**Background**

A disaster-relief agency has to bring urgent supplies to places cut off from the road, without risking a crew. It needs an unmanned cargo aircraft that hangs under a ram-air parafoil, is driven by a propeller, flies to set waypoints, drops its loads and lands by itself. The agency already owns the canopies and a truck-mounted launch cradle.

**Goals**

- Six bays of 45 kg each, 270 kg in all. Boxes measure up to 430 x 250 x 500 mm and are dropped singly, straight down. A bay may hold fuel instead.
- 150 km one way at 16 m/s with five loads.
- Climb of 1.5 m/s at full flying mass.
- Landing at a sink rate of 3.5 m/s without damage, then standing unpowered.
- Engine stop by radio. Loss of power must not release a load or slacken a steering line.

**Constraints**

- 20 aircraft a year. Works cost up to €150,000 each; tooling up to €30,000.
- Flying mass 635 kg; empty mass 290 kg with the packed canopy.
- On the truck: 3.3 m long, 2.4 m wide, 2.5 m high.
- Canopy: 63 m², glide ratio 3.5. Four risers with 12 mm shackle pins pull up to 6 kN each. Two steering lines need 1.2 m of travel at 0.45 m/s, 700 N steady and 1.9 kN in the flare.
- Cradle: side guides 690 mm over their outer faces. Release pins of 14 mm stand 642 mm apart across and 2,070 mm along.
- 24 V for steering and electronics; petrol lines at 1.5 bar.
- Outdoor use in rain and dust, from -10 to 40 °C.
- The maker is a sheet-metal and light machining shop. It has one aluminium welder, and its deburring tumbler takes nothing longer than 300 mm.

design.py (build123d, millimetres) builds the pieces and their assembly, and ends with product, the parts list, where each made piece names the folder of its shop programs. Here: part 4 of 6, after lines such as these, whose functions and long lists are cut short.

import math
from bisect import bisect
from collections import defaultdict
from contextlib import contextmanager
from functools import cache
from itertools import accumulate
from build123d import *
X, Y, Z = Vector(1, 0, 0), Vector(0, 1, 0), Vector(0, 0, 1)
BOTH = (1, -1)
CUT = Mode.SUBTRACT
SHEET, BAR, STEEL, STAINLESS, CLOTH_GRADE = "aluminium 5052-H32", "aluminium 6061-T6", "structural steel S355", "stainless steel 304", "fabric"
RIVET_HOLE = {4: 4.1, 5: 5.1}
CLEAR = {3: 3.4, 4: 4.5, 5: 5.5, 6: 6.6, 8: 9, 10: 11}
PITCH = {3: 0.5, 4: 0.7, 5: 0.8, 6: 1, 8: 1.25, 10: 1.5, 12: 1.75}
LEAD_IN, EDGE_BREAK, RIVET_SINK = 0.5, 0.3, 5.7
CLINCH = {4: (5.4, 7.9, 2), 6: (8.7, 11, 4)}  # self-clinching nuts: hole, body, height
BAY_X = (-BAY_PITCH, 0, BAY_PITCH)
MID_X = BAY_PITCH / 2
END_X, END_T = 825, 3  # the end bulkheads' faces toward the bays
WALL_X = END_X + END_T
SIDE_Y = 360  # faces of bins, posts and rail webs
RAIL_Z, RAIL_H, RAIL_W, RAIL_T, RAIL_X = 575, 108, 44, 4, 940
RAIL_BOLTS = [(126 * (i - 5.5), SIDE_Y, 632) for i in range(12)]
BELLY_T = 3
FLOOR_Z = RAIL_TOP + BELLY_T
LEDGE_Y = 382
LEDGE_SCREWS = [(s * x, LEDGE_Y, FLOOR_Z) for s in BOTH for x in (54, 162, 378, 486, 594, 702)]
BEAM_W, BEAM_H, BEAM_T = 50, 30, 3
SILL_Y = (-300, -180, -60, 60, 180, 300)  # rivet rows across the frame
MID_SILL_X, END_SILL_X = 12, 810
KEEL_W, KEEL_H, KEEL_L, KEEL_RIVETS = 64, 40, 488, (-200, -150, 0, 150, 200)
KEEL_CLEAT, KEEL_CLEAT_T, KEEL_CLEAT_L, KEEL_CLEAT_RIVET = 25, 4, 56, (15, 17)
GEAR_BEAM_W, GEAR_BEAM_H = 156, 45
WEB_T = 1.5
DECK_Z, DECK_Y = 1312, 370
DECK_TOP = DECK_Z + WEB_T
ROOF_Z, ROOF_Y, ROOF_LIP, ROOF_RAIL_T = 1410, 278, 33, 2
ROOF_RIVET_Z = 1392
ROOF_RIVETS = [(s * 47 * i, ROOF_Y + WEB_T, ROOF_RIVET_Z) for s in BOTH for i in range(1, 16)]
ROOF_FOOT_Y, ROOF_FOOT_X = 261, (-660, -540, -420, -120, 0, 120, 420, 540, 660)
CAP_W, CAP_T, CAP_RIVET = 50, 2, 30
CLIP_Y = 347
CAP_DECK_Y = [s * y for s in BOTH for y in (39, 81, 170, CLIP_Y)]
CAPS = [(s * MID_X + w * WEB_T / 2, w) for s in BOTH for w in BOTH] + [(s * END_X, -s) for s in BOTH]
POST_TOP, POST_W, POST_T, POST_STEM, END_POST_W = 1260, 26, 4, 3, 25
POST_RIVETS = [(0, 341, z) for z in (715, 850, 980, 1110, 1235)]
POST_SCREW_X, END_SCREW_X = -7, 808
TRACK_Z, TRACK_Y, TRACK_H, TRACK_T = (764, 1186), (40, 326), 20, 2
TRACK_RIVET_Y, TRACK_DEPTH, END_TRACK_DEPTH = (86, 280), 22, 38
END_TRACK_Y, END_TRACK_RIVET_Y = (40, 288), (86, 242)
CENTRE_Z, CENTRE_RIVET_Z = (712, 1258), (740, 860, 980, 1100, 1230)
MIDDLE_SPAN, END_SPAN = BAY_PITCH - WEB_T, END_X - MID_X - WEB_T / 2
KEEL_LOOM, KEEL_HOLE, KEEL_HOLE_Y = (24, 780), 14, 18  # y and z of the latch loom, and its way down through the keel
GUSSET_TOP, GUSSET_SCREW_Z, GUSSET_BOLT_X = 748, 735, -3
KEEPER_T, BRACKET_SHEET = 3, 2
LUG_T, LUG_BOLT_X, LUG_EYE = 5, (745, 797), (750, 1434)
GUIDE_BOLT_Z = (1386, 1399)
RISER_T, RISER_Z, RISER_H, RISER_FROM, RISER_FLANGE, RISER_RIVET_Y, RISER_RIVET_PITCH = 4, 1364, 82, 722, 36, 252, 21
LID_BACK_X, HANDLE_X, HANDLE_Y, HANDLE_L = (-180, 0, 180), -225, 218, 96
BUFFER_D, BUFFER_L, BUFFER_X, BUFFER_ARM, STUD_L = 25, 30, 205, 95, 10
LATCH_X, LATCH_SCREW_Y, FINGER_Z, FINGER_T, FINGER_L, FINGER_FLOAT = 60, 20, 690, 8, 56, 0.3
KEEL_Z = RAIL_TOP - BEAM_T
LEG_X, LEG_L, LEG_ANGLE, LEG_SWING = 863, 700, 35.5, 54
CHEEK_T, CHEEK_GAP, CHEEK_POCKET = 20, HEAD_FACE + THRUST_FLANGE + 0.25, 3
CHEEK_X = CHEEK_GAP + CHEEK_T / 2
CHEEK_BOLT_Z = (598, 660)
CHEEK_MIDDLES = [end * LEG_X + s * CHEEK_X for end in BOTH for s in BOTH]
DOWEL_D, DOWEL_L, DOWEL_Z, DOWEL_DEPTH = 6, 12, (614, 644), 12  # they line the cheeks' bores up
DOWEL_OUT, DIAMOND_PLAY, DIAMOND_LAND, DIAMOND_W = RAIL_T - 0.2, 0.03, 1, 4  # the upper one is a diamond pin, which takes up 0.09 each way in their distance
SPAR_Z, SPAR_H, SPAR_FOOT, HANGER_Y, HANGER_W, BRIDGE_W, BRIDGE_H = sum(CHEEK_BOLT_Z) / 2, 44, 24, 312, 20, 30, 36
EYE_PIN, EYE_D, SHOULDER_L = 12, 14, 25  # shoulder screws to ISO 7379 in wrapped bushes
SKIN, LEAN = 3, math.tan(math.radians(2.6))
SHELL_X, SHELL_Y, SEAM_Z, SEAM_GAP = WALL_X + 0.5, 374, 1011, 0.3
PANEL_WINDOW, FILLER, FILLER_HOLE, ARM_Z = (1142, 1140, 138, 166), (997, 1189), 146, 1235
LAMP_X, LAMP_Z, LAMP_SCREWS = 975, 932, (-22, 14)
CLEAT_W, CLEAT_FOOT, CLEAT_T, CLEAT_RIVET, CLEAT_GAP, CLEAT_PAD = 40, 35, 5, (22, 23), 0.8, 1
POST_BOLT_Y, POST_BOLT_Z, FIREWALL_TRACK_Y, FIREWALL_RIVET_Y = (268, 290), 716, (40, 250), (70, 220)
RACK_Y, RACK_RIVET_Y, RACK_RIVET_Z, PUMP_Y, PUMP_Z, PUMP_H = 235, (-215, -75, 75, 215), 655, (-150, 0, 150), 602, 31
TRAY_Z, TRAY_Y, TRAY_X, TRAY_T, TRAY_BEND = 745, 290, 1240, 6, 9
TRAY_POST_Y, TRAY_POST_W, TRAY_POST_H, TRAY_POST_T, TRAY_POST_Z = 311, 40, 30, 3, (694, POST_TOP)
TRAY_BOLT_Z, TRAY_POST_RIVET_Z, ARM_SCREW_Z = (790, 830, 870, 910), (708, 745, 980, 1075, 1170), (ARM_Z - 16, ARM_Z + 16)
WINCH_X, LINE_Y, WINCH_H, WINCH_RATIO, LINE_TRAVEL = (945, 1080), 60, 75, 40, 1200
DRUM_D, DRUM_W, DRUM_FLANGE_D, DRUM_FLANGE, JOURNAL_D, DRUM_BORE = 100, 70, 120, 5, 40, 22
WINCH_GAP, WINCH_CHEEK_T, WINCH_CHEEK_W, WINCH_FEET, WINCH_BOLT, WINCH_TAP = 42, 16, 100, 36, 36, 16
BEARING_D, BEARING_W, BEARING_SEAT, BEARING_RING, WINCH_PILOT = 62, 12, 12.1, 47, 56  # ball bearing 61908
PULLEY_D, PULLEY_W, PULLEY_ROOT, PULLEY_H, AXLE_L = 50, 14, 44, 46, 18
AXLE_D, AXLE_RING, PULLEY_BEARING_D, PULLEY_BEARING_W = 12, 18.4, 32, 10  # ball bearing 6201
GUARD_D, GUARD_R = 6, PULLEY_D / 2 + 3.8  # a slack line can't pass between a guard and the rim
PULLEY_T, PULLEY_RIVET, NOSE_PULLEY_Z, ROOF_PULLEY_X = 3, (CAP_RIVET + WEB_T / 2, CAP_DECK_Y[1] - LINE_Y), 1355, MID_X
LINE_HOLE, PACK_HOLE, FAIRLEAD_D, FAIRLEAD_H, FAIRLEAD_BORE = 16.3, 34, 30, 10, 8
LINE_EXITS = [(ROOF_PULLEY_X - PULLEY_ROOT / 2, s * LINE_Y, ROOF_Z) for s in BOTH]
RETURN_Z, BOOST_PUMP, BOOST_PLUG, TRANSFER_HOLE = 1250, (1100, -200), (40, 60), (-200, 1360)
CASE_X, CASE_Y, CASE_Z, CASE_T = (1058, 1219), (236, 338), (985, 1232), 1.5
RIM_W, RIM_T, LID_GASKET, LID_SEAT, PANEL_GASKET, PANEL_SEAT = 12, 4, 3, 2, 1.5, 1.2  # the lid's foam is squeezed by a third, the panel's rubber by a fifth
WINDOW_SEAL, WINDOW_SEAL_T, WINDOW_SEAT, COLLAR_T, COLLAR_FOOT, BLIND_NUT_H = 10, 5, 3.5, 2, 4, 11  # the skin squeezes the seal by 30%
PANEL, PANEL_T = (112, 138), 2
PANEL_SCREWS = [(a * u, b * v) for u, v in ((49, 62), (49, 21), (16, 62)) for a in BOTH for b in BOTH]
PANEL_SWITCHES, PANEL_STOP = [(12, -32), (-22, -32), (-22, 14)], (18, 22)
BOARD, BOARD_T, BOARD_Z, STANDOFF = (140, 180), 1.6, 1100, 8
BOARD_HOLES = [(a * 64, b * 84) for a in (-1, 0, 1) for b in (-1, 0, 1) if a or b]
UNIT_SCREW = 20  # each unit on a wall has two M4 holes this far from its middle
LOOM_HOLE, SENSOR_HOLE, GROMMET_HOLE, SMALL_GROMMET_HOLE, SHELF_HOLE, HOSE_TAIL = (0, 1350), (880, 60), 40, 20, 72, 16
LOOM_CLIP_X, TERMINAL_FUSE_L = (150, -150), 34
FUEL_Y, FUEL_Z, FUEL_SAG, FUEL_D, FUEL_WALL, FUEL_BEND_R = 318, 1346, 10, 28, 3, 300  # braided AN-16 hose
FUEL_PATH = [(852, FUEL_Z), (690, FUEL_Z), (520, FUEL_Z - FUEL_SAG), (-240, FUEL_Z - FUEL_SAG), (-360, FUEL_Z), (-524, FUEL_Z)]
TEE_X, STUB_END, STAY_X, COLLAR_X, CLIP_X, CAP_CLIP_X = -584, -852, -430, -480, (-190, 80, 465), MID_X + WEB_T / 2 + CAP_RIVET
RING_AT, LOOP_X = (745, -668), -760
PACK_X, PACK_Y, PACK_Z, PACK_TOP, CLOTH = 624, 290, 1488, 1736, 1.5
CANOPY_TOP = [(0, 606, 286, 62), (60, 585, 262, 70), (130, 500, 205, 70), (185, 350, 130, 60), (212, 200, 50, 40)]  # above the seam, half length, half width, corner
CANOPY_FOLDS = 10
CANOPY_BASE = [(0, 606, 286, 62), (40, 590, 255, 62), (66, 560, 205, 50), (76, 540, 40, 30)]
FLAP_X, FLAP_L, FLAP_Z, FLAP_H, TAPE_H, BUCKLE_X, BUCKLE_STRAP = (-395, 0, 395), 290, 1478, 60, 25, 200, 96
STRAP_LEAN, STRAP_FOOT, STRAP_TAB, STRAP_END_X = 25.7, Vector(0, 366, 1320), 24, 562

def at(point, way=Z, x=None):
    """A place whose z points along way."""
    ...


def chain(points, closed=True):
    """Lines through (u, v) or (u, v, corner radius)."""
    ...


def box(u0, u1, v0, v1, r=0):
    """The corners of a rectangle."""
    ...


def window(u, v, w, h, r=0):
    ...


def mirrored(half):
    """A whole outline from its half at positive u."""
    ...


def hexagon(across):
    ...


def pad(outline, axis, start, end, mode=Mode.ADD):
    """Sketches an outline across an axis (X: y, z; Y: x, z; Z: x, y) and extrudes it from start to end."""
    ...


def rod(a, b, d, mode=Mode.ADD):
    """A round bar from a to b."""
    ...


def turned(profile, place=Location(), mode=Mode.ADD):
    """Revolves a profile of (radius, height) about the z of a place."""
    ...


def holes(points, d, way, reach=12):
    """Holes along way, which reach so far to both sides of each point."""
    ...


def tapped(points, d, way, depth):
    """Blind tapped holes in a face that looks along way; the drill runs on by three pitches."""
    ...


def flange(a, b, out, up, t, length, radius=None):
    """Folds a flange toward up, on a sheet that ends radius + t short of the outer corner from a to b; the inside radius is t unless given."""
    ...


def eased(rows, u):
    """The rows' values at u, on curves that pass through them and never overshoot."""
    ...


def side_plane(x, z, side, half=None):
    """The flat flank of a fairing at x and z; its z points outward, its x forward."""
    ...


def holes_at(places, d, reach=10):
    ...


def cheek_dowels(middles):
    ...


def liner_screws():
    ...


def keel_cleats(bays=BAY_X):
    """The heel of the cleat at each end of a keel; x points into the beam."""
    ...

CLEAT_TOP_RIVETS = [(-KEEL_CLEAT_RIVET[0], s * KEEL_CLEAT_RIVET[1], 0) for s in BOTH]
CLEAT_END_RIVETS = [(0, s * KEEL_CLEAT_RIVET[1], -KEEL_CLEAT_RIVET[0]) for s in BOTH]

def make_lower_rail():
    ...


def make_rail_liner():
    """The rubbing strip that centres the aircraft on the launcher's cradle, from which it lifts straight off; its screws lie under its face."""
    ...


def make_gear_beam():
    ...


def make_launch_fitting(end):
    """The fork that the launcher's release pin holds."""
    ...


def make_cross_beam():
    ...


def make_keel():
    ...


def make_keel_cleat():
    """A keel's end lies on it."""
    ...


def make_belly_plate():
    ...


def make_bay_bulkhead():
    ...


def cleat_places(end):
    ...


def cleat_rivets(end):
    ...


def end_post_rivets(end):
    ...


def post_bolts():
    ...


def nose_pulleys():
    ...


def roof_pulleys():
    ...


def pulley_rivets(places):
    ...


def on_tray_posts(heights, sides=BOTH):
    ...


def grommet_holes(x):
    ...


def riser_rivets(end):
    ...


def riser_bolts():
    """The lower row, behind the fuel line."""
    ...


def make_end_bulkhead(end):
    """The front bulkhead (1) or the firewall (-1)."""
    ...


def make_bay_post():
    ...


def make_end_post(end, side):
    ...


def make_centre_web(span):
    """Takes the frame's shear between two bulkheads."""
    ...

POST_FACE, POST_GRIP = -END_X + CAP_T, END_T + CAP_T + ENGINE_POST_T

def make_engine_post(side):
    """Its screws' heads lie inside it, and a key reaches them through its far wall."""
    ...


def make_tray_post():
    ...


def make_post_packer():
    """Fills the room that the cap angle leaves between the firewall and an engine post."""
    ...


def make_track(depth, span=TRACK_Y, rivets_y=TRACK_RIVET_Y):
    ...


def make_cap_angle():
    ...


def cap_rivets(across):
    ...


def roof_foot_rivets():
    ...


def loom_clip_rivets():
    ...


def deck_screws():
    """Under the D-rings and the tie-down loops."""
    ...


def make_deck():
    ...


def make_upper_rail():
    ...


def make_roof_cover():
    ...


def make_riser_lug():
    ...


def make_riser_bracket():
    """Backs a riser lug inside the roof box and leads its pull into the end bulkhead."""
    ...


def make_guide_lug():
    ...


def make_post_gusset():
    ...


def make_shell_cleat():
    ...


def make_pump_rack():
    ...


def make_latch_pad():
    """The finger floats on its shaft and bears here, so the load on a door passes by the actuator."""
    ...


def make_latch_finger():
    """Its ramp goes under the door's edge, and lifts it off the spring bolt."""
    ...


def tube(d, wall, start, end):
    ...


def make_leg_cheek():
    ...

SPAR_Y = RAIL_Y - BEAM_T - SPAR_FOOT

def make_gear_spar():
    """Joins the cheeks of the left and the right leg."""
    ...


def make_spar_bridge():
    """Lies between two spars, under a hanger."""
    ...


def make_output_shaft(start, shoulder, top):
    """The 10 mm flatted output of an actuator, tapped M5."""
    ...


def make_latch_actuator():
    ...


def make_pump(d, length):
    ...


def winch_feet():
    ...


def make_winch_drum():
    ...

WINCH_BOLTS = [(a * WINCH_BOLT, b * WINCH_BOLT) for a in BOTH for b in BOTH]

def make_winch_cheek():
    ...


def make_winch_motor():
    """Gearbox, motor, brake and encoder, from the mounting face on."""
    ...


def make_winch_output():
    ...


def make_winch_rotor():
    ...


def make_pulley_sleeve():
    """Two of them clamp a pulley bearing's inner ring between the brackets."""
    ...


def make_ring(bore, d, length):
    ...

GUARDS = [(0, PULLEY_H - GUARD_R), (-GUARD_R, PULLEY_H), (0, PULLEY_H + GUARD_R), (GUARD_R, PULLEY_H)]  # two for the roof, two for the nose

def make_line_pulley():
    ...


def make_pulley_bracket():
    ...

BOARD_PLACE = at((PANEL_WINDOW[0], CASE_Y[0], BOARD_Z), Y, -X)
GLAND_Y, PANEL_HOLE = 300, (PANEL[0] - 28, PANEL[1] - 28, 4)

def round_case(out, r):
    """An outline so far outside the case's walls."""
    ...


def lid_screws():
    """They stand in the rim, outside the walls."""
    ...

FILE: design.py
@cache
def make_guidance_lid():
    with BuildPart() as lid:
        pad(round_case(RIM_W, RIM_W / 2), Y, CASE_Y[0], CASE_Y[0] + CASE_T)
        holes(lid_screws(), CLEAR[4], Y)
        holes_at([BOARD_PLACE * Pos(*p) for p in BOARD_HOLES], 4.2)
    return lid.part


@cache
def make_panel_gasket():
    with BuildPart() as gasket:
        pad(window(0, 0, *PANEL, 6), Z, 0, PANEL_GASKET)
        pad(window(0, 0, *PANEL_HOLE), Z, 0, PANEL_GASKET, CUT)
        holes([(*p, 0) for p in PANEL_SCREWS], CLEAR[4], Z)
    return gasket.part


WINDOW_FACE = side_plane(*PANEL_WINDOW[:2], 1).offset(-SKIN - WINDOW_SEAT)


def round_window(out, middle=PANEL_WINDOW[:2]):
    """An outline so far outside the panel's window."""
    return window(*middle, *[size + 2 * out for size in PANEL_WINDOW[2:]], 16 + out)


@cache
def make_window_collar():
    """Lines the panel's recess from the case to the skin, and carries the seal on its lip."""
    y = CASE_Y[1]
    with BuildPart() as collar:
        pad(round_window(WINDOW_SEAL), Y, y, SHELL_Y)
        split(bisect_by=WINDOW_FACE.offset(-COLLAR_T))
        pad(round_window(0), Y, y, SHELL_Y)
        pad(round_window(COLLAR_FOOT), Y, y, y + COLLAR_T)
        pad(round_window(-COLLAR_T), Y, y, SHELL_Y, CUT)
        split(bisect_by=WINDOW_FACE, keep=Keep.BOTTOM)
    return collar.part


@cache
def make_window_seal():
    with BuildPart() as seal:
        for out, mode in ((WINDOW_SEAL, Mode.ADD), (0, CUT)):
            pad(round_window(out, (0, 0)), Z, 0, WINDOW_SEAL_T, mode)
    return seal.part


@cache
def make_guidance_board():
    with BuildPart() as board:
        pad(window(0, 0, *BOARD), Z, 0, BOARD_T)
        holes([(*p, 0) for p in BOARD_HOLES], 3.2, Z)
    return board.part


@cache
def make_switch_panel():
    with BuildPart() as panel:
        pad(window(0, 0, *PANEL, 6), Z, 0, PANEL_T)
        holes([(*p, 0) for p in PANEL_SCREWS], CLEAR[4], Z)
        holes([(*p, 0) for p in PANEL_SWITCHES], 6.2, Z)
        holes([(*PANEL_STOP, 0)], 12.2, Z)
    return panel.part


@cache
def make_panel_bezel():
    with BuildPart() as bezel:
        pad(window(0, 0, *PANEL, 6), Z, 0, PANEL_T)
        pad(window(0, 0, PANEL[0] - 26, PANEL[1] - 26, 4), Z, 0, PANEL_T, CUT)
        holes([(*p, 0) for p in PANEL_SCREWS], CLEAR[4], Z)
    return bezel.part


@cache
def make_stop_switch():
    with BuildPart() as switch:
        turned([(0, -PANEL_T), (6, -PANEL_T), (6, 6), (2, 6), (2.6, 18, 2), (0, 18)])
        pad(window(0, 0, 18, 30), Z, -26, -PANEL_T)
    return switch.part


@cache
def make_switch_guard():
    with BuildPart() as guard:
        pad([(-18, 0), (30, 0), (30, 6, 2), (4, 19, 4), (-18, 19, 3)], X, -10, 10)
        pad(box(-7.5, 7.5, -18, 30), Z, 4, 19, CUT)
        rod((0, 0, 0), (0, 0, 4), 12, CUT)
    return guard.part


@cache
def make_arming_switch():
    with BuildPart() as switch:
        pad(box(296, 334, ARM_Z - 30, ARM_Z + 30, 5), X, WALL_X, WALL_X + 58)
        turned([(0, 334), (12, 334), (12, 342), (25, 344), (25, 354, 4), (0, 357)], at((WALL_X + 30, 0, ARM_Z), Y))
        tapped(on_tray_posts(ARM_SCREW_Z, [1]), 4, -X, 10)
    return switch.part


@cache
def make_lamp_base():
    with BuildPart() as base:
        turned([(0, -50), (9, -49, 5), (21, -8, 40), (21, 24), (0, 24)], at((0, 0, 8), X))
        split(bisect_by=Plane.XY)
        tapped([(u, 0, 0) for u in LAMP_SCREWS], 4, -Z, 10)
    return base.part


@cache
def make_lamp_lens():
    with BuildPart() as lens:
        turned([(0, 24), (20, 24), (20, 68, 18), (0, 68)], at((0, 0, 8), X))
        split(bisect_by=Plane.XY)
    return lens.part


@cache
def make_grommet(hole, wall):
    r = hole / 2
    with BuildPart() as grommet:
        turned([(r - 4, -3), (r - 0.5, -3), (r + 1, 0), (r, 0), (r, wall), (r + 3, wall), (r + 3, wall + 2), (r - 4, wall + 2)])
    return grommet.part


@cache
def make_fairlead():
    """A polished trumpet that stands up through the pack's base."""
    r, bore = FAIRLEAD_D / 2, FAIRLEAD_BORE / 2
    with BuildPart() as fairlead:
        turned([(bore, -11), (8, -11), (8, 0), (r, 0), (r, FAIRLEAD_H, 1), (bore, FAIRLEAD_H, FAIRLEAD_H - 0.5)])
    return fairlead.part


@cache
def make_hose_tail():
    """Is crimped onto the end of a fuel line and takes a 3/8 inch hose."""
    r, outer = FUEL_D / 2 - FUEL_WALL, FUEL_D / 2
    with BuildPart() as tail:
        turned([(4, -18), (r, -18), (r, 0), (outer, 0), (outer, -18), (outer + 1.5, -18), (outer + 1.5, 3), (5.5, 3), (5.5, HOSE_TAIL), (4, HOSE_TAIL)])
    return tail.part


# Fuel lines and the roof pack

def fuel_path():
    return Plane.XZ * chain([FUEL_PATH[0], *[(*p, FUEL_BEND_R) for p in FUEL_PATH[1:-1]], FUEL_PATH[-1]], closed=False)


@cache
def make_fuel_line():
    with BuildPart() as line:
        with BuildSketch(Plane.YZ.offset(FUEL_PATH[0][0])):
            with Locations((0, FUEL_Z)):
                Circle(FUEL_D / 2)
                Circle(FUEL_D / 2 - FUEL_WALL, mode=CUT)
        sweep(path=fuel_path())
    return line.part


TEE_END = FUEL_PATH[-1][0] - TEE_X
STUB_L = TEE_X - TEE_END - STUB_END


@cache
def make_fuel_stub():
    with BuildPart() as stub:
        tube(FUEL_D, FUEL_WALL, 0, STUB_L)
    return stub.part


@cache
def make_fuel_tee():
    with BuildPart() as tee:
        rod((-26, 0, 0), (26, 0, 0), 32)
        turned([(0, 0), (15, 0), (15, 30), (20, 32), (20, 58, 3), (0, 58)])
        rod((-26, 0, 0), (26, 0, 0), 22, CUT)
    return tee.part


@cache
def make_hose_end(start, end, across, bore):
    with BuildPart() as nut:
        pad(hexagon(across), Z, start, end)
        turned([(0, start), (across / 2, start), (across * 0.6, start + 3), (across * 0.6, end - 3), (across / 2, end), (0, end)], mode=Mode.INTERSECT)
        rod((0, 0, start), (0, 0, end), 22, CUT)
        if bore:
            rod((0, 0, TEE_END), (0, 0, end), bore, CUT)
        else:  # the nipple that goes into the hose
            turned([(9, end - 4), (12, end - 4), (12, end), (11, end), (11, end + 28), (9, end + 28)])
    return nut.part


CLIP_RIBS = [(FUEL_D / 2 + out, z) for out, z in ((4.5, -8), (4.5, -3), (2, -3), (2, 3), (4.5, 3), (4.5, 8))]


@cache
def make_line_collar():
    with BuildPart() as collar:
        turned([(FUEL_D / 2, -8), *CLIP_RIBS, (FUEL_D / 2, 8)])
    return collar.part


@cache
def make_line_clip():
    z = FUEL_Z - FUEL_SAG
    with BuildPart() as clip:
        turned([(0, -8), *CLIP_RIBS, (0, 8)], at((0, FUEL_Y, z), X))
        pad([(FUEL_Y + 10, z - 8), (FUEL_Y + 10, DECK_TOP), (CLIP_Y + 8, DECK_TOP), (CLIP_Y + 8, DECK_TOP + 2), (FUEL_Y + 14, DECK_TOP + 2, 2), (FUEL_Y + 14, z - 8)], X, -7, 7)
        rod((-8, FUEL_Y, z), (8, FUEL_Y, z), FUEL_D, CUT)
        holes([(0, CLIP_Y, DECK_TOP)], RIVET_HOLE[4], Z, 3)
    return clip.part


@cache
def make_line_stay():
    t = BRACKET_SHEET
    with BuildPart() as stay:
        pad(mirrored([(29, DECK_TOP + 2 * t), (29, FUEL_Z + 34, 20)]), X, 0, t)
        flange((0, -29, DECK_TOP), (0, 29, DECK_TOP), -Z, X, t, 24)
        holes([(0, 0, FUEL_Z)], FUEL_D + 2, X)
        holes([(15, v, DECK_TOP) for v in (-21, 21)], RIVET_HOLE[4], Z, 3)
    return stay.part


STRAP_PLANE = Plane(STRAP_FOOT, x_dir=-X, z_dir=(0, math.cos(math.radians(STRAP_LEAN)), math.sin(math.radians(STRAP_LEAN))))


@cache
def make_d_ring():
    with BuildPart() as anchor:
        pad(box(-19, 19, 342, 366, 4), Z, DECK_TOP, DECK_TOP + 8)
        with Locations(Location(STRAP_PLANE) * Pos(0, 19, -3)):
            Torus(18, 3)
        holes([(u, 350, DECK_TOP + 4) for u in (-12, 12)], 4, Z, 4.5)
    return anchor.part


@cache
def make_tie_down_loop():
    with BuildPart() as loop:
        pad(box(3, 41, 343, 357, 3), Z, DECK_TOP, DECK_TOP + 8)
        with BuildSketch(Plane.YZ):
            with Locations((350, DECK_TOP + 10)):
                Circle(3.5)
        sweep(path=Pos(0, 350, 0) * (Plane.XZ * chain([(0, DECK_TOP + 10), (62, DECK_TOP + 10, 13), (62, DECK_TOP + 40, 13), (-58, DECK_TOP + 36, 11), (-58, DECK_TOP + 10, 11), (-10, DECK_TOP + 10)], closed=False)))
        holes([(22 + u, 350, DECK_TOP + 3) for u in (-12, 12)], 4, Z, 4)
    return loop.part


@cache
def make_corner_strap(x, side):
    """Webbing from the D-ring at x up to the pack's corner."""
    run = side * (x - math.copysign(STRAP_END_X, x))
    t, lean = CLOTH, math.radians(STRAP_LEAN)
    top, c, s = (STRAP_FOOT.Y - PACK_Y) / math.sin(lean), math.cos(lean), math.sin(lean)
    w = TAPE_H / 2 * math.hypot(1, run / (top - 43))
    with BuildPart() as strap:
        pad([(-10, 28), (10, 28), (w, 37), (run + w, top - 6), (run - w, top - 6), (-w, 37)], Z, 0, t)
        pad([(top - 6, 0), (top, 0, 3 * t), (top + STRAP_TAB * c, STRAP_TAB * s), (top + STRAP_TAB * c - t * s, STRAP_TAB * s + t * c), (top - t * math.tan(lean / 2), t, 2 * t), (top - 6, t)], X, run - w, run + w)
    return strap.part


@cache
def make_patch(length, height):
    with BuildPart() as patch:
        pad(window(0, 0, length, height, 2), Z, 0, CLOTH)
    return patch.part


@cache
def make_buckle():
    with BuildPart() as buckle:
        pad(mirrored([(14, -32, 3), (16, -12), (13, 0), (18, 14, 3), (14, 32, 3)]), Z, 0, 10)
        for v in (-25, 25):
            pad(window(0, v, 22, 4), Z, 0, 10, CUT)
    return buckle.part


@cache
def make_canopy():
    """The parafoil, folded to and fro."""
    with BuildPart() as canopy:
        for half in BOTH:
            add(Solid.make_loft([Pos(0, 0, PACK_Z + half * h) * chain(window(0, 0, 2 * x, 2 * y, r)) for h, x, y, r in (CANOPY_TOP if half > 0 else CANOPY_BASE)], ruled=True))
        for k in range(CANOPY_FOLDS):
            z, s = ROOF_Z + 14 + 26 * k, (-1) ** k
            reach = min(eased(rows, abs(z + v - PACK_Z))[1] for v in (-12, 26) for rows in [CANOPY_TOP if z + v > PACK_Z else CANOPY_BASE]) if k else 150
            pad(box(s * (16 - reach), s * 2 * PACK_Y, z, z + 14, 6), X, -PACK_X, PACK_X, CUT)
        holes(LINE_EXITS, PACK_HOLE + 6, Z, FAIRLEAD_H + 2)  # where it lies over the fairleads
    return canopy.part


@cache
def make_lid_handle():
    x = HANDLE_L / 2
    with BuildPart() as handle:
        with BuildSketch():
            with Locations((-x, 0)):
                Circle(4)
        sweep(path=Plane.XZ * chain([(-x, 0), (-x, 38, 8), (x, 38, 8), (x, 0)], closed=False))
        tapped([(s * x, 0, 0) for s in BOTH], 4, -Z, 11)
    return handle.part


# Standard parts

HEXAGON = {4: (7, 2.8, 3.2, 5), 5: (8, 3.5, 4.7, 6.2), 6: (10, 4, 5.2, 7), 8: (13, 5.3, 6.8, 9.2), 10: (16, 6.4, 8.4, 11.4), 12: (18, 7.5, 10.8, 14.4)}  # across flats, bolt head, nut, lock nut
ROUND_HEAD = {3: (5.5, 5.7, 2.5), 4: (7, 7.6, 3), 5: (8.5, 9.5, 4), 6: (10, 10.5, 5), 8: (13, 14, 6), 10: (16, 17.5, 8)}  # cap head, button head, key


@cache
def make_rivet(d, grip):
    with BuildPart() as rivet:
        r, h = 0.875 * d, 0.6 * d
        turned([(0, h), (0.55 * r, 0.8 * h), (r, 0), (d / 2, 0), (d / 2, -grip), (r, -grip), (0.55 * r, -grip - 0.8 * h), (0, -grip - h)])
    return rivet.part

@cache
def make_flush_rivet(d, grip):
    with BuildPart() as rivet:
        r, h = 0.875 * d, 0.6 * d
        turned([(0, 0), (RIVET_SINK / 2, 0), (d / 2, (d - RIVET_SINK) / 2), (d / 2, -grip), (r, -grip), (0.55 * r, -grip - 0.8 * h), (0, -grip - h)])
    return rivet.part


@cache
def make_screw(standard, d, length):
    with BuildPart() as screw:
        if standard == "ISO4017":
            pad(hexagon(HEXAGON[d][0]), Z, 0, HEXAGON[d][1])
        elif standard == "TAPPING":
            turned([(0, 0), (4, 0), (4, 3, 2), (0, 3)])
            pad(window(0, 0, 4, 1), Z, 1.5, 3, CUT)
        elif standard == "ISO10642":
            turned([(0, 0), (1.12 * d, 0), (d / 2, -0.62 * d), (0, -0.62 * d)])
        elif standard == "ISO4762":
            rod((0, 0, 0), (0, 0, d), ROUND_HEAD[d][0])
            pad(hexagon(ROUND_HEAD[d][2]), Z, 0.45 * d, d, CUT)
        else:
            r = ROUND_HEAD[d][1] / 2
            turned([(0, 0), (r, 0), (r, 0.08 * d), (0.8 * r, 0.34 * d), (0.45 * r, 0.55 * d), (0, 0.55 * d)])
            pad(hexagon(0.6 * d), Z, 0.2 * d, d, CUT)
        rod((0, 0, 0), (0, 0, -length), d)
        if standard == "ISO10642":
            pad(hexagon(0.6 * d), Z, -0.4 * d, 0, CUT)
    return screw.part


@cache
def make_nut(d):
    across, _, body, height = HEXAGON[d]
    with BuildPart() as nut:
        pad(hexagon(across), Z, 0, body)
        rod((0, 0, body), (0, 0, height), 0.9 * across)
        rod((0, 0, 0), (0, 0, height), d, CUT)
    return nut.part


@cache
def make_dome_nut():
    with BuildPart() as nut:
        pad(hexagon(13), Z, 0, 6.4)
        turned([(0, 6), (6.15, 6), (6.15, 16, 6.1), (0, 16)])
        rod((0, 0, 0), (0, 0, 9.6), 8, CUT)
    return nut.part


@cache
def make_dowel():
    with BuildPart() as dowel:
        rod((0, 0, 0), (0, 0, DOWEL_L), DOWEL_D)
    return dowel.part


@cache
def make_diamond_pin():
    """Its end bears on two lands along x only."""
    r = (DOWEL_D - DIAMOND_PLAY) / 2
    with BuildPart() as pin:
        pad(mirrored([(DIAMOND_LAND / 2, -DIAMOND_W / 2), (r, -DIAMOND_LAND / 2), (r, DIAMOND_LAND / 2), (DIAMOND_LAND / 2, DIAMOND_W / 2)]), Z, 0, DOWEL_OUT)
        rod((0, 0, 0), (0, 0, DOWEL_OUT), 2 * r, Mode.INTERSECT)
        rod((0, 0, DOWEL_OUT), (0, 0, DOWEL_L), DOWEL_D)
    return pin.part


@cache
def make_shoulder_screw():
    with BuildPart() as screw:
        turned([(0, 9), (9, 9), (9, 0), (EYE_PIN / 2 - 0.02, 0), (EYE_PIN / 2 - 0.02, -SHOULDER_L), (5, -SHOULDER_L), (5, -SHOULDER_L - 16), (0, -SHOULDER_L - 16)])
        pad(hexagon(6), Z, 4, 9, CUT)
    return screw.part


@cache
def make_clinch_nut(d):
    shank, body, height = CLINCH[d]
    with BuildPart() as nut:
        turned([(d / 2, -0.9), (shank / 2, -0.9), (shank / 2, 0), (body / 2, 0), (body / 2, height), (d / 2, height)])
    return nut.part


@cache
def make_blind_nut(d):
    with BuildPart() as nut:
        add(make_clinch_nut(d))
        turned([(d / 2, 0), (CLINCH[d][1] / 2, 0), (CLINCH[d][1] / 2, BLIND_NUT_H), (0, BLIND_NUT_H), (0, 2 * d), (d / 2, 2 * d)])
    return nut.part


@cache
def make_standoff():
    with BuildPart() as standoff:
        turned([(0, 0), (2.1, 0), (2.1, STANDOFF), (1.5, STANDOFF), (1.5, CASE_T), (0, CASE_T)])
    return standoff.part


@cache
def make_stud():
    with BuildPart() as stud:
        turned([(0, 0), (3, 0), (3, STUD_L - 0.6), (2.4, STUD_L), (0, STUD_L)])
    return stud.part


@cache
def make_gland():
    with BuildPart() as gland:
        pad(hexagon(19), Z, 0, 3.5)
        turned([(5, -8), (8, -8), (8, 3), (7.6, 3), (7.6, 5.5), (10.6, 5.5), (10.6, 20), (7.6, 25), (5, 25)])
        rod((0, 0, -8), (0, 0, 25), 10, CUT)
    return gland.part


@cache
def make_thin_nut(d, across, height):
    with BuildPart() as nut:
        pad(hexagon(across), Z, 0, height)
        rod((0, 0, 0), (0, 0, height), d, CUT)
    return nut.part


@cache
def make_toggle():
    with BuildPart() as toggle:
        pad(window(0, 0, 13, 8), Z, -16, -PANEL_T)
        turned([(0, -PANEL_T), (3, -PANEL_T), (3, 5), (1.4, 5), (2, 18, 1.5), (0, 18)])
    return toggle.part


# The assembly: each function sets its pieces in the order in which they go on

LIGHT, GREY, DARK, BLACK, BRIGHT = "#b9babd paint", "#a6a7aa paint", "#85878b paint", "#1c1c1e paint", "aluminium"
CLOTH_BLACK, RED = "#333335 fabric", "#b8262b"
HOME, THROUGH_BAY, INTO_ROOF = Location(), Y * 450, Vector(0, -100, -100)
SIDES, END_WALLS = {"left": HOME, "right": Rot(0, 0, 180)}, ("Front bulkhead", "Firewall")
PIECES, SHAPES, PLACES, BODIES = {}, {}, defaultdict(list), defaultdict(list, frame=[])
JOINS, JOINTS, STOPS, LOOPS, COUPLES, SPRINGS, DRIVES, STEPS = [], [], [], [], [], [], [], [[]]


def xyz(v):
    return tuple(round(c, 5) + 0 for c in Vector(v))


def turn(place, way):
    """A direction of the place, as it lies in the aircraft."""
    return (place * Pos(way)).position - place.position


def made(name, shape, material, finish, **words):
    SHAPES[name], PIECES[name] = shape, {"folder": name.lower().replace(" ", "_"), "material": material, "finish": finish, **words}
    return name


def bought(name, shape, what, finish=None, grams=None, **words):
    SHAPES[name], PIECES[name] = shape, {key: value for key, value in {"bought": what, "finish": finish, "grams": grams, **words}.items() if value}
    return name


def thread(d, start, way, length, male=False, pitch=None):
    return {"male": male, "d": d, "pitch": pitch or PITCH[d], "from": xyz(start), "to": xyz(Vector(start) + way * length)}


def unit_threads():
    return [thread(4, (s * UNIT_SCREW, 0, 0), Z, 10) for s in BOTH]


def put(name, place=HOME, body="frame"):
    """Sets a copy in its place and gives its name."""
    PLACES[name].append(place)
    BODIES[body].append(f"{name}-{len(PLACES[name])}")
    return BODIES[body][-1]


def placed(name):
    return [place * SHAPES[name] for place in PLACES[name]]


def step(copies, way, travel, **words):
    STEPS[-1].append({"put": copies, "from": xyz(way), "travel": travel, **words})
    return copies


def fit(name, places=(HOME,), way=Z, travel=150, body="frame", reach=None, **words):
    """Sets a copy at each place; it comes from way, which turns with the place, after a reach in from its side of the aircraft."""
    steps, copies = defaultdict(list), []
    for place in places:
        copies.append(put(name, place, body))
        steps[xyz(turn(place, way)), reach and xyz((reach.X, reach.Y * math.copysign(1, place.position.Y), reach.Z))].append(copies[-1])
    for (direction, onward), together in steps.items():
        step(together, direction, travel, **words, **({"path": [xyz(Vector(direction) * travel), onward]} if onward else {}))
    return copies


@contextmanager
def aside(name, way, travel, **words):
    """What is fitted inside is built on the bench and goes on as one."""
    STEPS.append([])
    yield
    STEPS[0].append({"group": name, "steps": STEPS.pop()})
    step([f"@{name}"], way, travel, **words)


def join(kind, these, those):
    JOINS.extend([a, b, kind] for a in these for b in those)


def joint(name, on, place, span=None, kind="hinge", **words):
    """A joint along the z of a place, which moves the body of its name."""
    JOINTS.append({"name": name, "type": kind, "on": on, "moves": name, "at": xyz(place.position), "axis": xyz(turn(place, Z)), **({"range": span} if span else {}), **words})


def facing(points, way, frames=(HOME,)):
    return [frame * at(p, way) for frame in frames for p in points]


def raised(places, by):
    return [place * Pos(0, 0, by) for place in places]


@cache
def extent(name):
    return SHAPES[name].bounding_box(optimal=False)


def nearest(names, place):
    """The copy of these pieces whose box lies nearest to a place."""
    def gap(name, seat):
        return math.hypot(*[max(a - c, 0, c - b) for a, b, c in zip(extent(name).min, extent(name).max, (seat.inverse() * place).position)])

    return min((gap(name, seat), f"{name}-{k}") for name in names for k, seat in enumerate(PLACES[name], 1))[1]


def rivets(d, grip, places, *sheets, body="frame"):
    """Each is set tight on one of the sheets named, which lies outermost in its stack."""
    grip = round(grip, 1)
    rivet = bought(f"Rivet {d}x{grip:g}", make_rivet(d, grip), f"RIVET {d}x{grip:g}", "aluminium", material="aluminium")
    for copy, place in zip(fit(rivet, places, Z, round(grip + 6), body), places):
        join("stake", [copy], [nearest(sheets, place)])


def sunk_rivets(grip, places, *sheets):
    """Their heads lie flush, and their tails are set on one of the sheets named."""
    grip = round(grip, 1)
    shape = make_flush_rivet(4, grip)
    rivet = bought(f"Flush rivet 4x{grip:g}", shape, f"solid 4 mm rivet with reduced countersunk head, grip {grip:g}", "aluminium", material="aluminium", set=True)
    for copy, place in zip(fit(rivet, places, Z, round(grip + 6)), places):
        join("stake", [copy], [nearest(sheets, place * Pos(0, 0, -grip))])


HEADS = {"ISO4762": "Cap screw", "ISO7380": "Button screw", "ISO10642": "Countersunk screw", "ISO4017": "Bolt", "TAPPING": "Tapping screw"}


def screws(standard, d, length, places, body="frame", reach=None):
    """A screw that has no lock nut goes in with thread locker; on the exhaust it is lock-wired."""
    size = f"{'M' * (standard != 'TAPPING')}{d}x{length}"
    fit(bought(f"{HEADS[standard]} {size}", make_screw(standard, d, length), f"{standard} {size}", "stainless steel"), places, Z, length + (40 if reach else 3), body, reach)


def nuts(d, places, body="frame", reach=None):
    fit(bought(f"Lock nut M{d}", make_nut(d), f"ISO10511 M{d}", "stainless steel"), places, Z, 2 * d + 4, body, reach)


def clinch_nuts(d, places, sheet):
    join("press", fit(bought(f"Clinch nut M{d}", make_clinch_nut(d), f"CLINCH M{d}"), places, Z, 10), sheet)


def grommets(hole, wall, places):
    fit(bought(f"Grommet {hole}x{wall:g}", make_grommet(hole, wall), f"rubber grommet {hole - 8} in {hole}", "black rubber", material="rubber EPDM"), places, Z, 20)


def bolts(standard, d, length, places, grip, body="frame", reach=None):
    screws(standard, d, length, places, body)
    nuts(d, [place * Pos(0, 0, -grip) * Rot(180, 0, 0) for place in places], body, reach)


def fit_lower_frame():
    sides = SIDES.values()
    fit(made("Belly plate", make_belly_plate(), SHEET, DARK))
    fit(made("Lower rail", make_lower_rail(), BAR, DARK), sides, -Z)
    screws("ISO10642", 4, 8, facing(LEDGE_SCREWS, Z, sides))
    fit(made("Cross beam", make_cross_beam(), BAR, DARK), [Pos(s * MID_X, 0) for s in BOTH], -Z)
    fit(made("Keel", make_keel(), BAR, DARK), [Pos(x, 0) for x in BAY_X], -Z)
    rivets(4, BELLY_T + BEAM_T, facing([(x + u, 0, FLOOR_Z) for x in BAY_X for u in KEEL_RIVETS], Z), "Belly plate")
    fit(made("Gear beam", make_gear_beam(), SHEET, DARK), [side * Pos(LEG_X, 0) for side in sides], -Z)
    fit(made("Keel cleat", make_keel_cleat(), BAR, DARK), keel_cleats(), -Z)
    rivets(5, BELLY_T + BEAM_T + KEEL_CLEAT_T, raised(facing(CLEAT_TOP_RIVETS, Z, keel_cleats()), BELLY_T + BEAM_T), "Keel cleat")
    rivets(5, BEAM_T + KEEL_CLEAT_T, raised(facing(CLEAT_END_RIVETS, -X, keel_cleats()), KEEL_CLEAT_T), "Keel cleat")
    pins = bought("Dowel", make_dowel(), f"ISO2338 {DOWEL_D}x{DOWEL_L}"), bought("Diamond pin", make_diamond_pin(), f"diamond locating pin {DOWEL_D} x {DOWEL_L}, hardened", "stainless steel", 2)
    for k, place in enumerate((side * Pos(x, 0) for side in sides for x in CHEEK_MIDDLES), 1):
        with aside(f"cheek {k}", turn(place, Y), 150):
            cheek = fit(made("Leg cheek", make_leg_cheek(), BAR, GREY), [place])
            for pin, seat in zip(pins, cheek_dowels([0])):
                join("press", fit(pin, [place * at(seat, Y, X) * Pos(0, 0, -DOWEL_OUT)], -Z, 20), cheek)
    for row, side in zip(("front", "rear"), sides):
        middle = side * Pos(LEG_X, 0)
        with aside(f"{row} spars", -Z, 150):
            fit(made("Spar bridge", make_spar_bridge(), BAR, DARK), [middle * Pos(0, s * HANGER_Y, SPAR_Z) for s in BOTH])
            for face in sides:
                fit(made("Gear spar", make_gear_spar(), BAR, DARK), [middle * face * Pos(CHEEK_X, 0)], X, 40)
                screws("ISO4762", 10, 35, facing([(CHEEK_GAP + CHEEK_T, s * HANGER_Y, SPAR_Z) for s in BOTH], X, [middle * face]))
    for end, hand in zip(BOTH, "AB"):
        fit(made(f"Launch fitting {hand}", make_launch_fitting(end), SHEET, DARK), sides, -Z)
    for s in BOTH:
        screws("ISO4762", 10, 50, [at((end * LEG_X + s * CHEEK_X, v * SPAR_Y, z), Y * -v) for end in BOTH for v in BOTH for z in CHEEK_BOLT_Z], reach=Vector(-s * CHEEK_X, -100, 0))
    fit(made("Rail liner", make_rail_liner(), "acetal (POM)", "black plastic"), sides, -Z)
    screws("ISO10642", 8, 20, [side * place * Pos(0, 0, -0.2) for side in sides for place in liner_screws()])
    fit(bought("Dome nut M8", make_dome_nut(), "DIN1587 M8", "stainless steel"), facing(RAIL_BOLTS, Y, sides), Z, 20)
    x = -LEG_X - GEAR_BEAM_W / 2
    fit(made("Pump rack", make_pump_rack(), SHEET, BLACK), way=-X)
    rivets(5, 2 * BEAM_T, facing([(x - BEAM_T, y, RACK_RIVET_Z) for y in RACK_RIVET_Y], -X), "Pump rack")
    pumps = [at((x - BEAM_T, y, PUMP_Z), -X, Y) for y in PUMP_Y]
    fit(bought("Fuel pump", make_pump(44, 110), "electric fuel pump 12 V 40 W with mounting foot", "black paint", 420, threads=unit_threads()), pumps[::2])
    fit(bought("Fuel filter", make_pump(50, 96), "fuel filter with shut-off valve and mounting foot", "black paint", 260, threads=unit_threads()), pumps[1:2])
    screws("ISO4762", 4, 12, facing([(x, y + s * UNIT_SCREW, PUMP_Z) for y in PUMP_Y for s in BOTH], X))


BAYS = {f"{hand} {row}": Pos(x, 0) * side for hand, side in SIDES.items() for row, x in zip(("rear", "middle", "front"), BAY_X)}


def fit_latches():
    what = "self-locking worm-geared rotary actuator 24 V 24 W with driver and end switches"
    case = bought("Latch actuator", make_latch_actuator(), what, "black plastic", 300, threads=[thread(5, (0, s * LATCH_SCREW_Y, 0), -Z, 10) for s in BOTH])
    top = FINGER_Z + FINGER_T + FINGER_FLOAT - KEEL_Z
    shaft = bought("Latch shaft", make_output_shaft(-20, FINGER_Z - FINGER_FLOAT - KEEL_Z, top), what, "stainless steel", 35, threads=[thread(5, (0, 0, top), -Z, 13)])
    for bay, frame in BAYS.items():
        name, place = f"{bay} latch", frame * Pos(LATCH_X, 0, KEEL_Z)
        drive = step([put(case, place), put(shaft, place, name)], -Z, 150)
        finger = frame * Pos(LATCH_X, 0, FINGER_Z)
        fit(made("Latch pad", make_latch_pad(), "brass C260", "brass"), [finger], Z, 30)
        screws("ISO10642", 5, 16, [finger * Pos(0, s * LATCH_SCREW_Y, -0.1) for s in BOTH])
        fit(made("Latch finger", make_latch_finger(), STAINLESS, "stainless steel"), [finger], Z, 30, name)
        fit(bought("Large washer M5", make_ring(5.3, 15, 1.2), "ISO7093 M5 large washer", "stainless steel", 1.4), raised([finger], FINGER_T + FINGER_FLOAT), Z, 20, name)
        screws("ISO7380", 5, 12, raised([finger], FINGER_T + FINGER_FLOAT + 1.2), name)
        joint(name, "frame", place * Rot(180, 0, 0), [0, 90])
        DRIVES.append({"joint": name, "by": drive, "rated": 8, "peak": 16, "speed": 60, "brake": True})
    grommets(KEEL_HOLE, BELLY_T + BEAM_T, [Pos(x, KEEL_HOLE_Y, KEEL_Z) for x in BAY_X])


def fit_pulley(name, place, guards):
    """A pulley on its bearing between two brackets, with a guard at each end of the line's wrap."""
    axle, pins = place * at((0, 0, PULLEY_H), Y), facing([(u, 0, z) for u, z in guards], Y, [place])
    seat = axle * Pos(0, 0, -PULLEY_BEARING_W / 2)
    with aside(name, turn(place, Z), 120):
        wheel = fit(made("Line pulley", make_line_pulley(), BAR, BRIGHT), [axle], Z, 40, name)
        _, outer = step([put(bought("Pulley bearing inner", make_ring(AXLE_D, AXLE_RING, PULLEY_BEARING_W), "BEARING 6201"), seat), put(bought("Pulley bearing outer", make_ring(AXLE_RING + 0.57, PULLEY_BEARING_D, PULLEY_BEARING_W), "BEARING 6201"), seat, name)], turn(seat, Z), 30)
        join("press", [outer], wheel)
        fit(made("Pulley sleeve", make_pulley_sleeve(), "stainless steel 303", "stainless steel"), [axle, axle * Rot(180, 0, 0)], Z, 20)
        fit(made("Pulley bracket", make_pulley_bracket(), SHEET, BRIGHT), [place * side for side in SIDES.values()], Y, 40)
        bolts("ISO4762", 6, 35, raised([axle], AXLE_L / 2 + PULLEY_T), AXLE_L + 2 * PULLEY_T)
        for pin in pins:
            step([put(bought("Line guard", make_ring(4.3, GUARD_D, AXLE_L), f"spacer tube 4.3 x {GUARD_D} x {AXLE_L}", "stainless steel", 2), pin * Pos(0, 0, -AXLE_L / 2))], (pin.position - axle.position).normalized(), 30)
        bolts("ISO4762", 4, 30, raised(pins, AXLE_L / 2 + PULLEY_T), AXLE_L + 2 * PULLEY_T)
    joint(name, "frame", axle)


def fit_bulkheads():
    sides = SIDES.values()
    fit(made("Bay bulkhead", make_bay_bulkhead(), SHEET, BLACK), [Pos(s * MID_X, 0) for s in BOTH], Z, 700)
    rivets(5, WEB_T + BELLY_T + BEAM_T, facing([(s * MID_X + MID_SILL_X, y, FLOOR_Z + WEB_T) for s in BOTH for y in SILL_Y], Z), "Bay bulkhead")
    for end, name in zip(BOTH, END_WALLS):
        fit(made(name, make_end_bulkhead(end), SHEET, BLACK), way=Z, travel=750)
    rivets(5, END_T + BELLY_T + BEAM_T, facing([(s * END_SILL_X, y, FLOOR_Z + END_T) for s in BOTH for y in SILL_Y], Z), *END_WALLS)
    fit(made("Middle web", make_centre_web(MIDDLE_SPAN), SHEET, BLACK), way=Z, travel=720)
    fit(made("End web", make_centre_web(END_SPAN), SHEET, BLACK), [Pos(s * (END_X - END_SPAN / 2), 0) for s in BOTH], Z, 720)
    rivets(4, 3 * WEB_T, facing([(x, 0, z) for x in (MID_X + 1.5 * WEB_T, WALL_X) for z in CENTRE_RIVET_Z], X, sides), "End web")
    posts = [side * Pos(s * MID_X, 0) for side in sides for s in BOTH]
    fit(made("Bay post", make_bay_post(), BAR, BLACK), posts, Y)
    rivets(4, WEB_T + POST_STEM, raised(facing(POST_RIVETS, X, posts), WEB_T / 2 + POST_STEM), "Bay post")
    fit(made("Post gusset", make_post_gusset(), SHEET, BLACK), posts, Y)
    screws("ISO7380", 4, 8, facing([(POST_SCREW_X, SIDE_Y + BRACKET_SHEET, GUSSET_SCREW_Z)], Y, posts))
    bolts("ISO4762", 6, 20, facing([(GUSSET_BOLT_X, LEDGE_Y, FLOOR_Z + BRACKET_SHEET)], Z, posts), BRACKET_SHEET + BELLY_T + RAIL_T, reach=Y * 100)
    for end, row in zip(BOTH, ("Front", "Rear")):
        for s, hand in zip(BOTH, SIDES):
            fit(made(f"{row} {hand} post", make_end_post(end, s), BAR, BLACK), way=Y * s)
    rivets(4, END_T + POST_T, facing(end_post_rivets(1), X, sides), *END_WALLS)
    for end in BOTH:
        fit(made("Shell cleat", make_shell_cleat(), BAR, BRIGHT), cleat_places(end), X)
        rivets(4, END_T + POST_T + CLEAT_T, raised(facing(cleat_rivets(end), X * end), CLEAT_T), "Shell cleat")
    faces = [Pos(x, 0) * Rot(0, 0, 90 - 90 * way) for x, way in CAPS]
    tracks = [Pos(0, s * sum(TRACK_Y) / 2, z) for s in BOTH for z in TRACK_Z]
    middle, front, rear = [[(TRACK_T, s * y, z) for s in BOTH for y in row for z in TRACK_Z] for row in (TRACK_RIVET_Y, END_TRACK_RIVET_Y, FIREWALL_RIVET_Y)]
    caps = [(CAP_T, y, DECK_Z - CAP_RIVET) for y in SILL_Y]
    fit(made("Track", make_track(TRACK_DEPTH), BAR, BLACK), [face * track for face in faces[:4] for track in tracks], X, 60)
    fit(made("End track", make_track(END_TRACK_DEPTH, END_TRACK_Y, END_TRACK_RIVET_Y), BAR, BLACK), [faces[4] * Pos(0, s * sum(END_TRACK_Y) / 2, z) for s in BOTH for z in TRACK_Z], X, 60)
    fit(made("Firewall track", make_track(END_TRACK_DEPTH, FIREWALL_TRACK_Y, FIREWALL_RIVET_Y), BAR, BLACK), [faces[5] * Pos(0, s * sum(FIREWALL_TRACK_Y) / 2, z) for s in BOTH for z in TRACK_Z], X, 60)
    fit(made("Cap angle", make_cap_angle(), BAR, BLACK), faces, Z)
    rivets(4, WEB_T + 2 * TRACK_T, facing(middle + caps, X, faces[:4:2]), "Track", "Cap angle")
    rivets(4, END_T + TRACK_T, facing(front + caps, X, faces[4:5]) + facing(rear + caps[1:-1], X, faces[5:]), *END_WALLS)
    fit(made("Tray post", make_tray_post(), BAR, BLACK), [HOME, Pos(0, -2 * TRAY_POST_Y)], -X, 100)
    rivets(4, END_T + TRAY_POST_T, facing(on_tray_posts(TRAY_POST_RIVET_Z), X), "Tray post")
    step([put(made("Post packer", make_post_packer(), SHEET, BRIGHT), Pos(POST_FACE - CAP_T / 2, 0) * side) for side in sides], X, 100)
    for s, hand in zip(BOTH, ("Left", "Right")):
        fit(made(f"{hand} engine post", make_engine_post(s), BAR, BLACK), way=X, travel=100)
    rivets(4, POST_GRIP, facing([(-WALL_X, s * SILL_Y[-1], DECK_Z - CAP_RIVET) for s in BOTH], -X), "Firewall")
    screws("ISO7380", 6, 16, raised(facing(post_bolts(), X), POST_GRIP), reach=X * 60)
    nuts(6, facing(post_bolts(), -X))
    grommets(GROMMET_HOLE, END_T, facing(grommet_holes(END_X), X, sides) + facing([(END_X, *TRANSFER_HOLE)], X))
    grommets(SMALL_GROMMET_HOLE, END_T, facing([(END_X, *KEEL_LOOM)], X))
    grommets(SMALL_GROMMET_HOLE, WEB_T, facing([(s * MID_X - WEB_T / 2, *KEEL_LOOM) for s in BOTH], X))


def fit_roof():
    sides = SIDES.values()
    fit(made("Deck", make_deck(), SHEET, GREY))
    taken = [(CAP_CLIP_X, s * CLIP_Y) for s in BOTH] + [xyz(p.position)[:2] for p in pulley_rivets(roof_pulleys())]
    rivets(4, WEB_T + CAP_T, raised(facing([p for p in cap_rivets(CAP_DECK_Y) if p[:2] not in taken], Z), WEB_T), "Deck")
    fit(bought("Line clip", make_line_clip(), "cushioned P-clip 28", "black plastic", 14), [Pos(x, -FUEL_Y) for x in LOOM_CLIP_X])
    rivets(4, 2 + WEB_T, facing(loom_clip_rivets(), Z), "Deck")
    for hand, place in zip(SIDES, roof_pulleys()):
        fit_pulley(f"{hand} roof pulley", place, GUARDS[:2])
    rivets(4, PULLEY_T + WEB_T + CAP_T, pulley_rivets(roof_pulleys()), "Pulley bracket")
    for hand, place in zip(SIDES, nose_pulleys()):
        fit_pulley(f"{hand} nose pulley", place, GUARDS[2:])
    rivets(4, PULLEY_T + END_T, pulley_rivets(nose_pulleys()), "Pulley bracket")
    with aside("roof box", Z, 150):
        fit(made("Roof cover", make_roof_cover(), SHEET, GREY))
        fit(made("Upper rail", make_upper_rail(), SHEET, GREY), sides, -Z)
        rivets(4, WEB_T + ROOF_RAIL_T, facing(ROOF_RIVETS, Y, sides), "Roof cover")
        fit(bought("Fairlead", make_fairlead(), f"flared through-deck fairlead M16x1.5, bore {FAIRLEAD_BORE}", "stainless steel", 45, threads=[thread(16, (0, 0, 0), -Z, 11, True, 1.5)]), facing(LINE_EXITS, Z), Z, 20)
        fit(bought("Gland nut", make_thin_nut(16, 24, 8), "ISO4035 M16x1.5"), raised(facing(LINE_EXITS, -Z), WEB_T), Z, 20)
        fit(made("Riser bracket", make_riser_bracket(), SHEET, BRIGHT), [side * Pos(0, 0, RISER_Z) * Rot(a, 0, 0) for side in sides for a in (0, 180)], X, 120)
        bolts("ISO7380", 8, 20, facing(riser_bolts(), Y, sides), ROOF_RAIL_T + RISER_T, reach=INTO_ROOF)
        y, grip = ROOF_Y + WEB_T + LUG_T, LUG_T + WEB_T + ROOF_RAIL_T
        fit(made("Riser lug", make_riser_lug(), STAINLESS, "stainless steel"), [side * Pos(0, s * (y - LUG_T / 2)) for side in sides for s in BOTH])
        bolts("ISO4017", 8, 25, facing([(s * x, y, ROOF_RIVET_Z) for s in BOTH for x in LUG_BOLT_X], Y, sides), grip + RISER_T, reach=INTO_ROOF)
        fit(made("Guide lug", make_guide_lug(), STAINLESS, "stainless steel"), sides)
        bolts("ISO7380", 5, 16, facing([(0, y, z) for z in GUIDE_BOLT_Z], Y, sides), grip, reach=INTO_ROOF)
    rivets(5, END_T + RISER_T, facing(riser_rivets(1), X, sides), *END_WALLS)
    rivets(4, WEB_T + ROOF_RAIL_T, facing(roof_foot_rivets(), -Z), "Deck")
    rivets(4, CAP_T + WEB_T + ROOF_RAIL_T, raised(facing(cap_rivets((ROOF_FOOT_Y, -ROOF_FOOT_Y)), -Z), CAP_T), "Upper rail")

def fit_fuel_lines():
    # The fuel bin tops up the 12 litres of the nose tank: 72 litres, three hours at cruise. Further fuel bins couple to the tees.
    what = "AN-16 dry-break fuel tee with crimp-on swivel hose ends"
    tee = bought("Fuel tee", make_fuel_tee(), what, "aluminium", 130)
    swivel = bought("Swivel nut", make_hose_end(26, 50, 36, 0), what, "#1f35b5 paint", 45)
    socket = bought("Hose socket", make_hose_end(50, 74, 34, FUEL_D), what, f"{RED} paint", 25)
    hose = "AN-16 fuel hose, NBR in stainless braid, {:.0f} long"
    for (hand, side), s in zip(SIDES.items(), BOTH):
        across, middle = Pos(0, s * FUEL_Y), Pos(TEE_X, s * FUEL_Y, FUEL_Z)
        with aside(f"{hand} fuel line", -X, 36, path=[(-36, 0, 0), (0, 0, 150)]):
            line = fit(bought("Fuel line", make_fuel_line(), hose.format(fuel_path().length), "stainless steel", 760), [across])
            clips = fit("Line clip", [Pos(x, 0) * side for x in (*CLIP_X, CAP_CLIP_X)], along=line[0])
            fit(made("Line stay", make_line_stay(), SHEET, BLACK), [across * Pos(STAY_X, 0)], -X)
            clips += fit(bought("Line collar", make_line_collar(), "cushioned hose clamp 28", "black plastic", 10), [across * at((COLLAR_X, 0, FUEL_Z), X)], -Z, 60)
            ends = facing([(0, 0, 0)], X, [middle * end for end in SIDES.values()])
            fitting = step([put(tee, middle), *[put(name, end) for name in (swivel, socket) for end in ends]], -X, 60)
        stub = fit(bought("Fuel stub", make_fuel_stub(), hose.format(STUB_L), "stainless steel", 115), [across * at((STUB_END, 0, FUEL_Z), X)], -Z, 230)
        for pipe, x in ((line, FUEL_PATH[0][0]), (stub, STUB_END)):
            join("crimp", pipe, fit(bought("Hose tail", make_hose_tail(), "crimp-on reducing hose tail, AN-16 to 3/8 inch", "aluminium", 28), [across * at((x, 0, FUEL_Z), X * x)], Z, 25))
        join("clamp", line, clips)
        join("crimp", line, fitting[3:4])
        join("crimp", stub, fitting[4:])
        rivets(4, 2 + WEB_T, facing([*[(x, s * CLIP_Y, DECK_TOP + 2) for x in CLIP_X], *[(STAY_X + 15, s * FUEL_Y + v, DECK_TOP + 2) for v in (-21, 21)]], Z), "Deck")
        rivets(4, 2 + WEB_T + CAP_T, facing([(CAP_CLIP_X, s * CLIP_Y, DECK_TOP + 2)], Z), "Line clip")
    rings = fit(bought("D-ring", make_d_ring(), "lashing ring 30 on a base", "stainless steel", 70, threads=[thread(4, (u, 350, DECK_TOP), Z, 8) for u in (-12, 12)]), [Pos(x, 0) * side for side in SIDES.values() for x in RING_AT])
    fit(bought("Tie-down loop", make_tie_down_loop(), "tie-down snap loop 120 on a base", "stainless steel", 105, threads=[thread(4, (22 + u, 350, DECK_TOP), Z, 7) for u in (-12, 12)]), [Pos(LOOP_X, y) for y in (0, -700)])
    screws("ISO7380", 4, 8, facing(deck_screws(), -Z))
    return rings


def fit_winch(hand, frame):
    name, rotor, what = f"{hand} winch", f"{hand} winch rotor", "brushless motor 24 V 500 W with 40:1 planetary gearbox, brake and multi-turn encoder"
    axis = frame * at((0, 0, 0), Y, -X)
    face = axis * Pos(0, 0, WINCH_GAP + WINCH_CHEEK_T)
    bearing = f"ball bearing 61908-2RS, {JOURNAL_D} x {BEARING_D} x {BEARING_W}"
    with aside(name, Z, 250):
        drum = fit(made("Winch drum", make_winch_drum(), BAR, BRIGHT), [axis], body=name)
        for end in SIDES.values():
            seat = frame * end * at((0, WINCH_GAP, 0), Y)
            inner, outer = step([put(bought("Drum bearing inner", make_ring(JOURNAL_D, BEARING_RING, BEARING_W), bearing, "steel", 40), seat, name), put(bought("Drum bearing outer", make_ring(BEARING_RING + 0.2, BEARING_D, BEARING_W), bearing, "steel", 72), seat)], turn(seat, Z), 30)
            join("press", [inner], drum)
            join("press", [outer], fit(made("Winch cheek", make_winch_cheek(), BAR, BRIGHT), [frame * end * at((0, WINCH_GAP, 0), -Y, X)], -Z, 40))
        case, output, armature = step([put(bought("Winch motor", make_winch_motor(), what, "black paint", 3100), face), put(bought("Winch output", make_winch_output(), what, "steel", 530), face, name), put(bought("Winch rotor", make_winch_rotor(), what, "steel", 700), face, rotor)], turn(face, Z), 80)
        screws("ISO4762", 6, 20, [face * Pos(*p, 10) for p in WINCH_BOLTS])
    screws("ISO7380", 6, 16, raised(facing([foot.position for foot in winch_feet()], -Z, [frame]), TRAY_T))
    angle = round(math.degrees(LINE_TRAVEL / (DRUM_D / 2)))
    joint(name, "frame", axis, [-angle, angle])
    joint(rotor, "frame", axis)
    COUPLES.append({"follows": rotor, "drive": name, "ratio": WINCH_RATIO, "between": [armature, output], "unit": True})
    DRIVES.append({"joint": name, "by": [case, armature], "rated": 43, "peak": 110, "speed": 600, "brake": True})
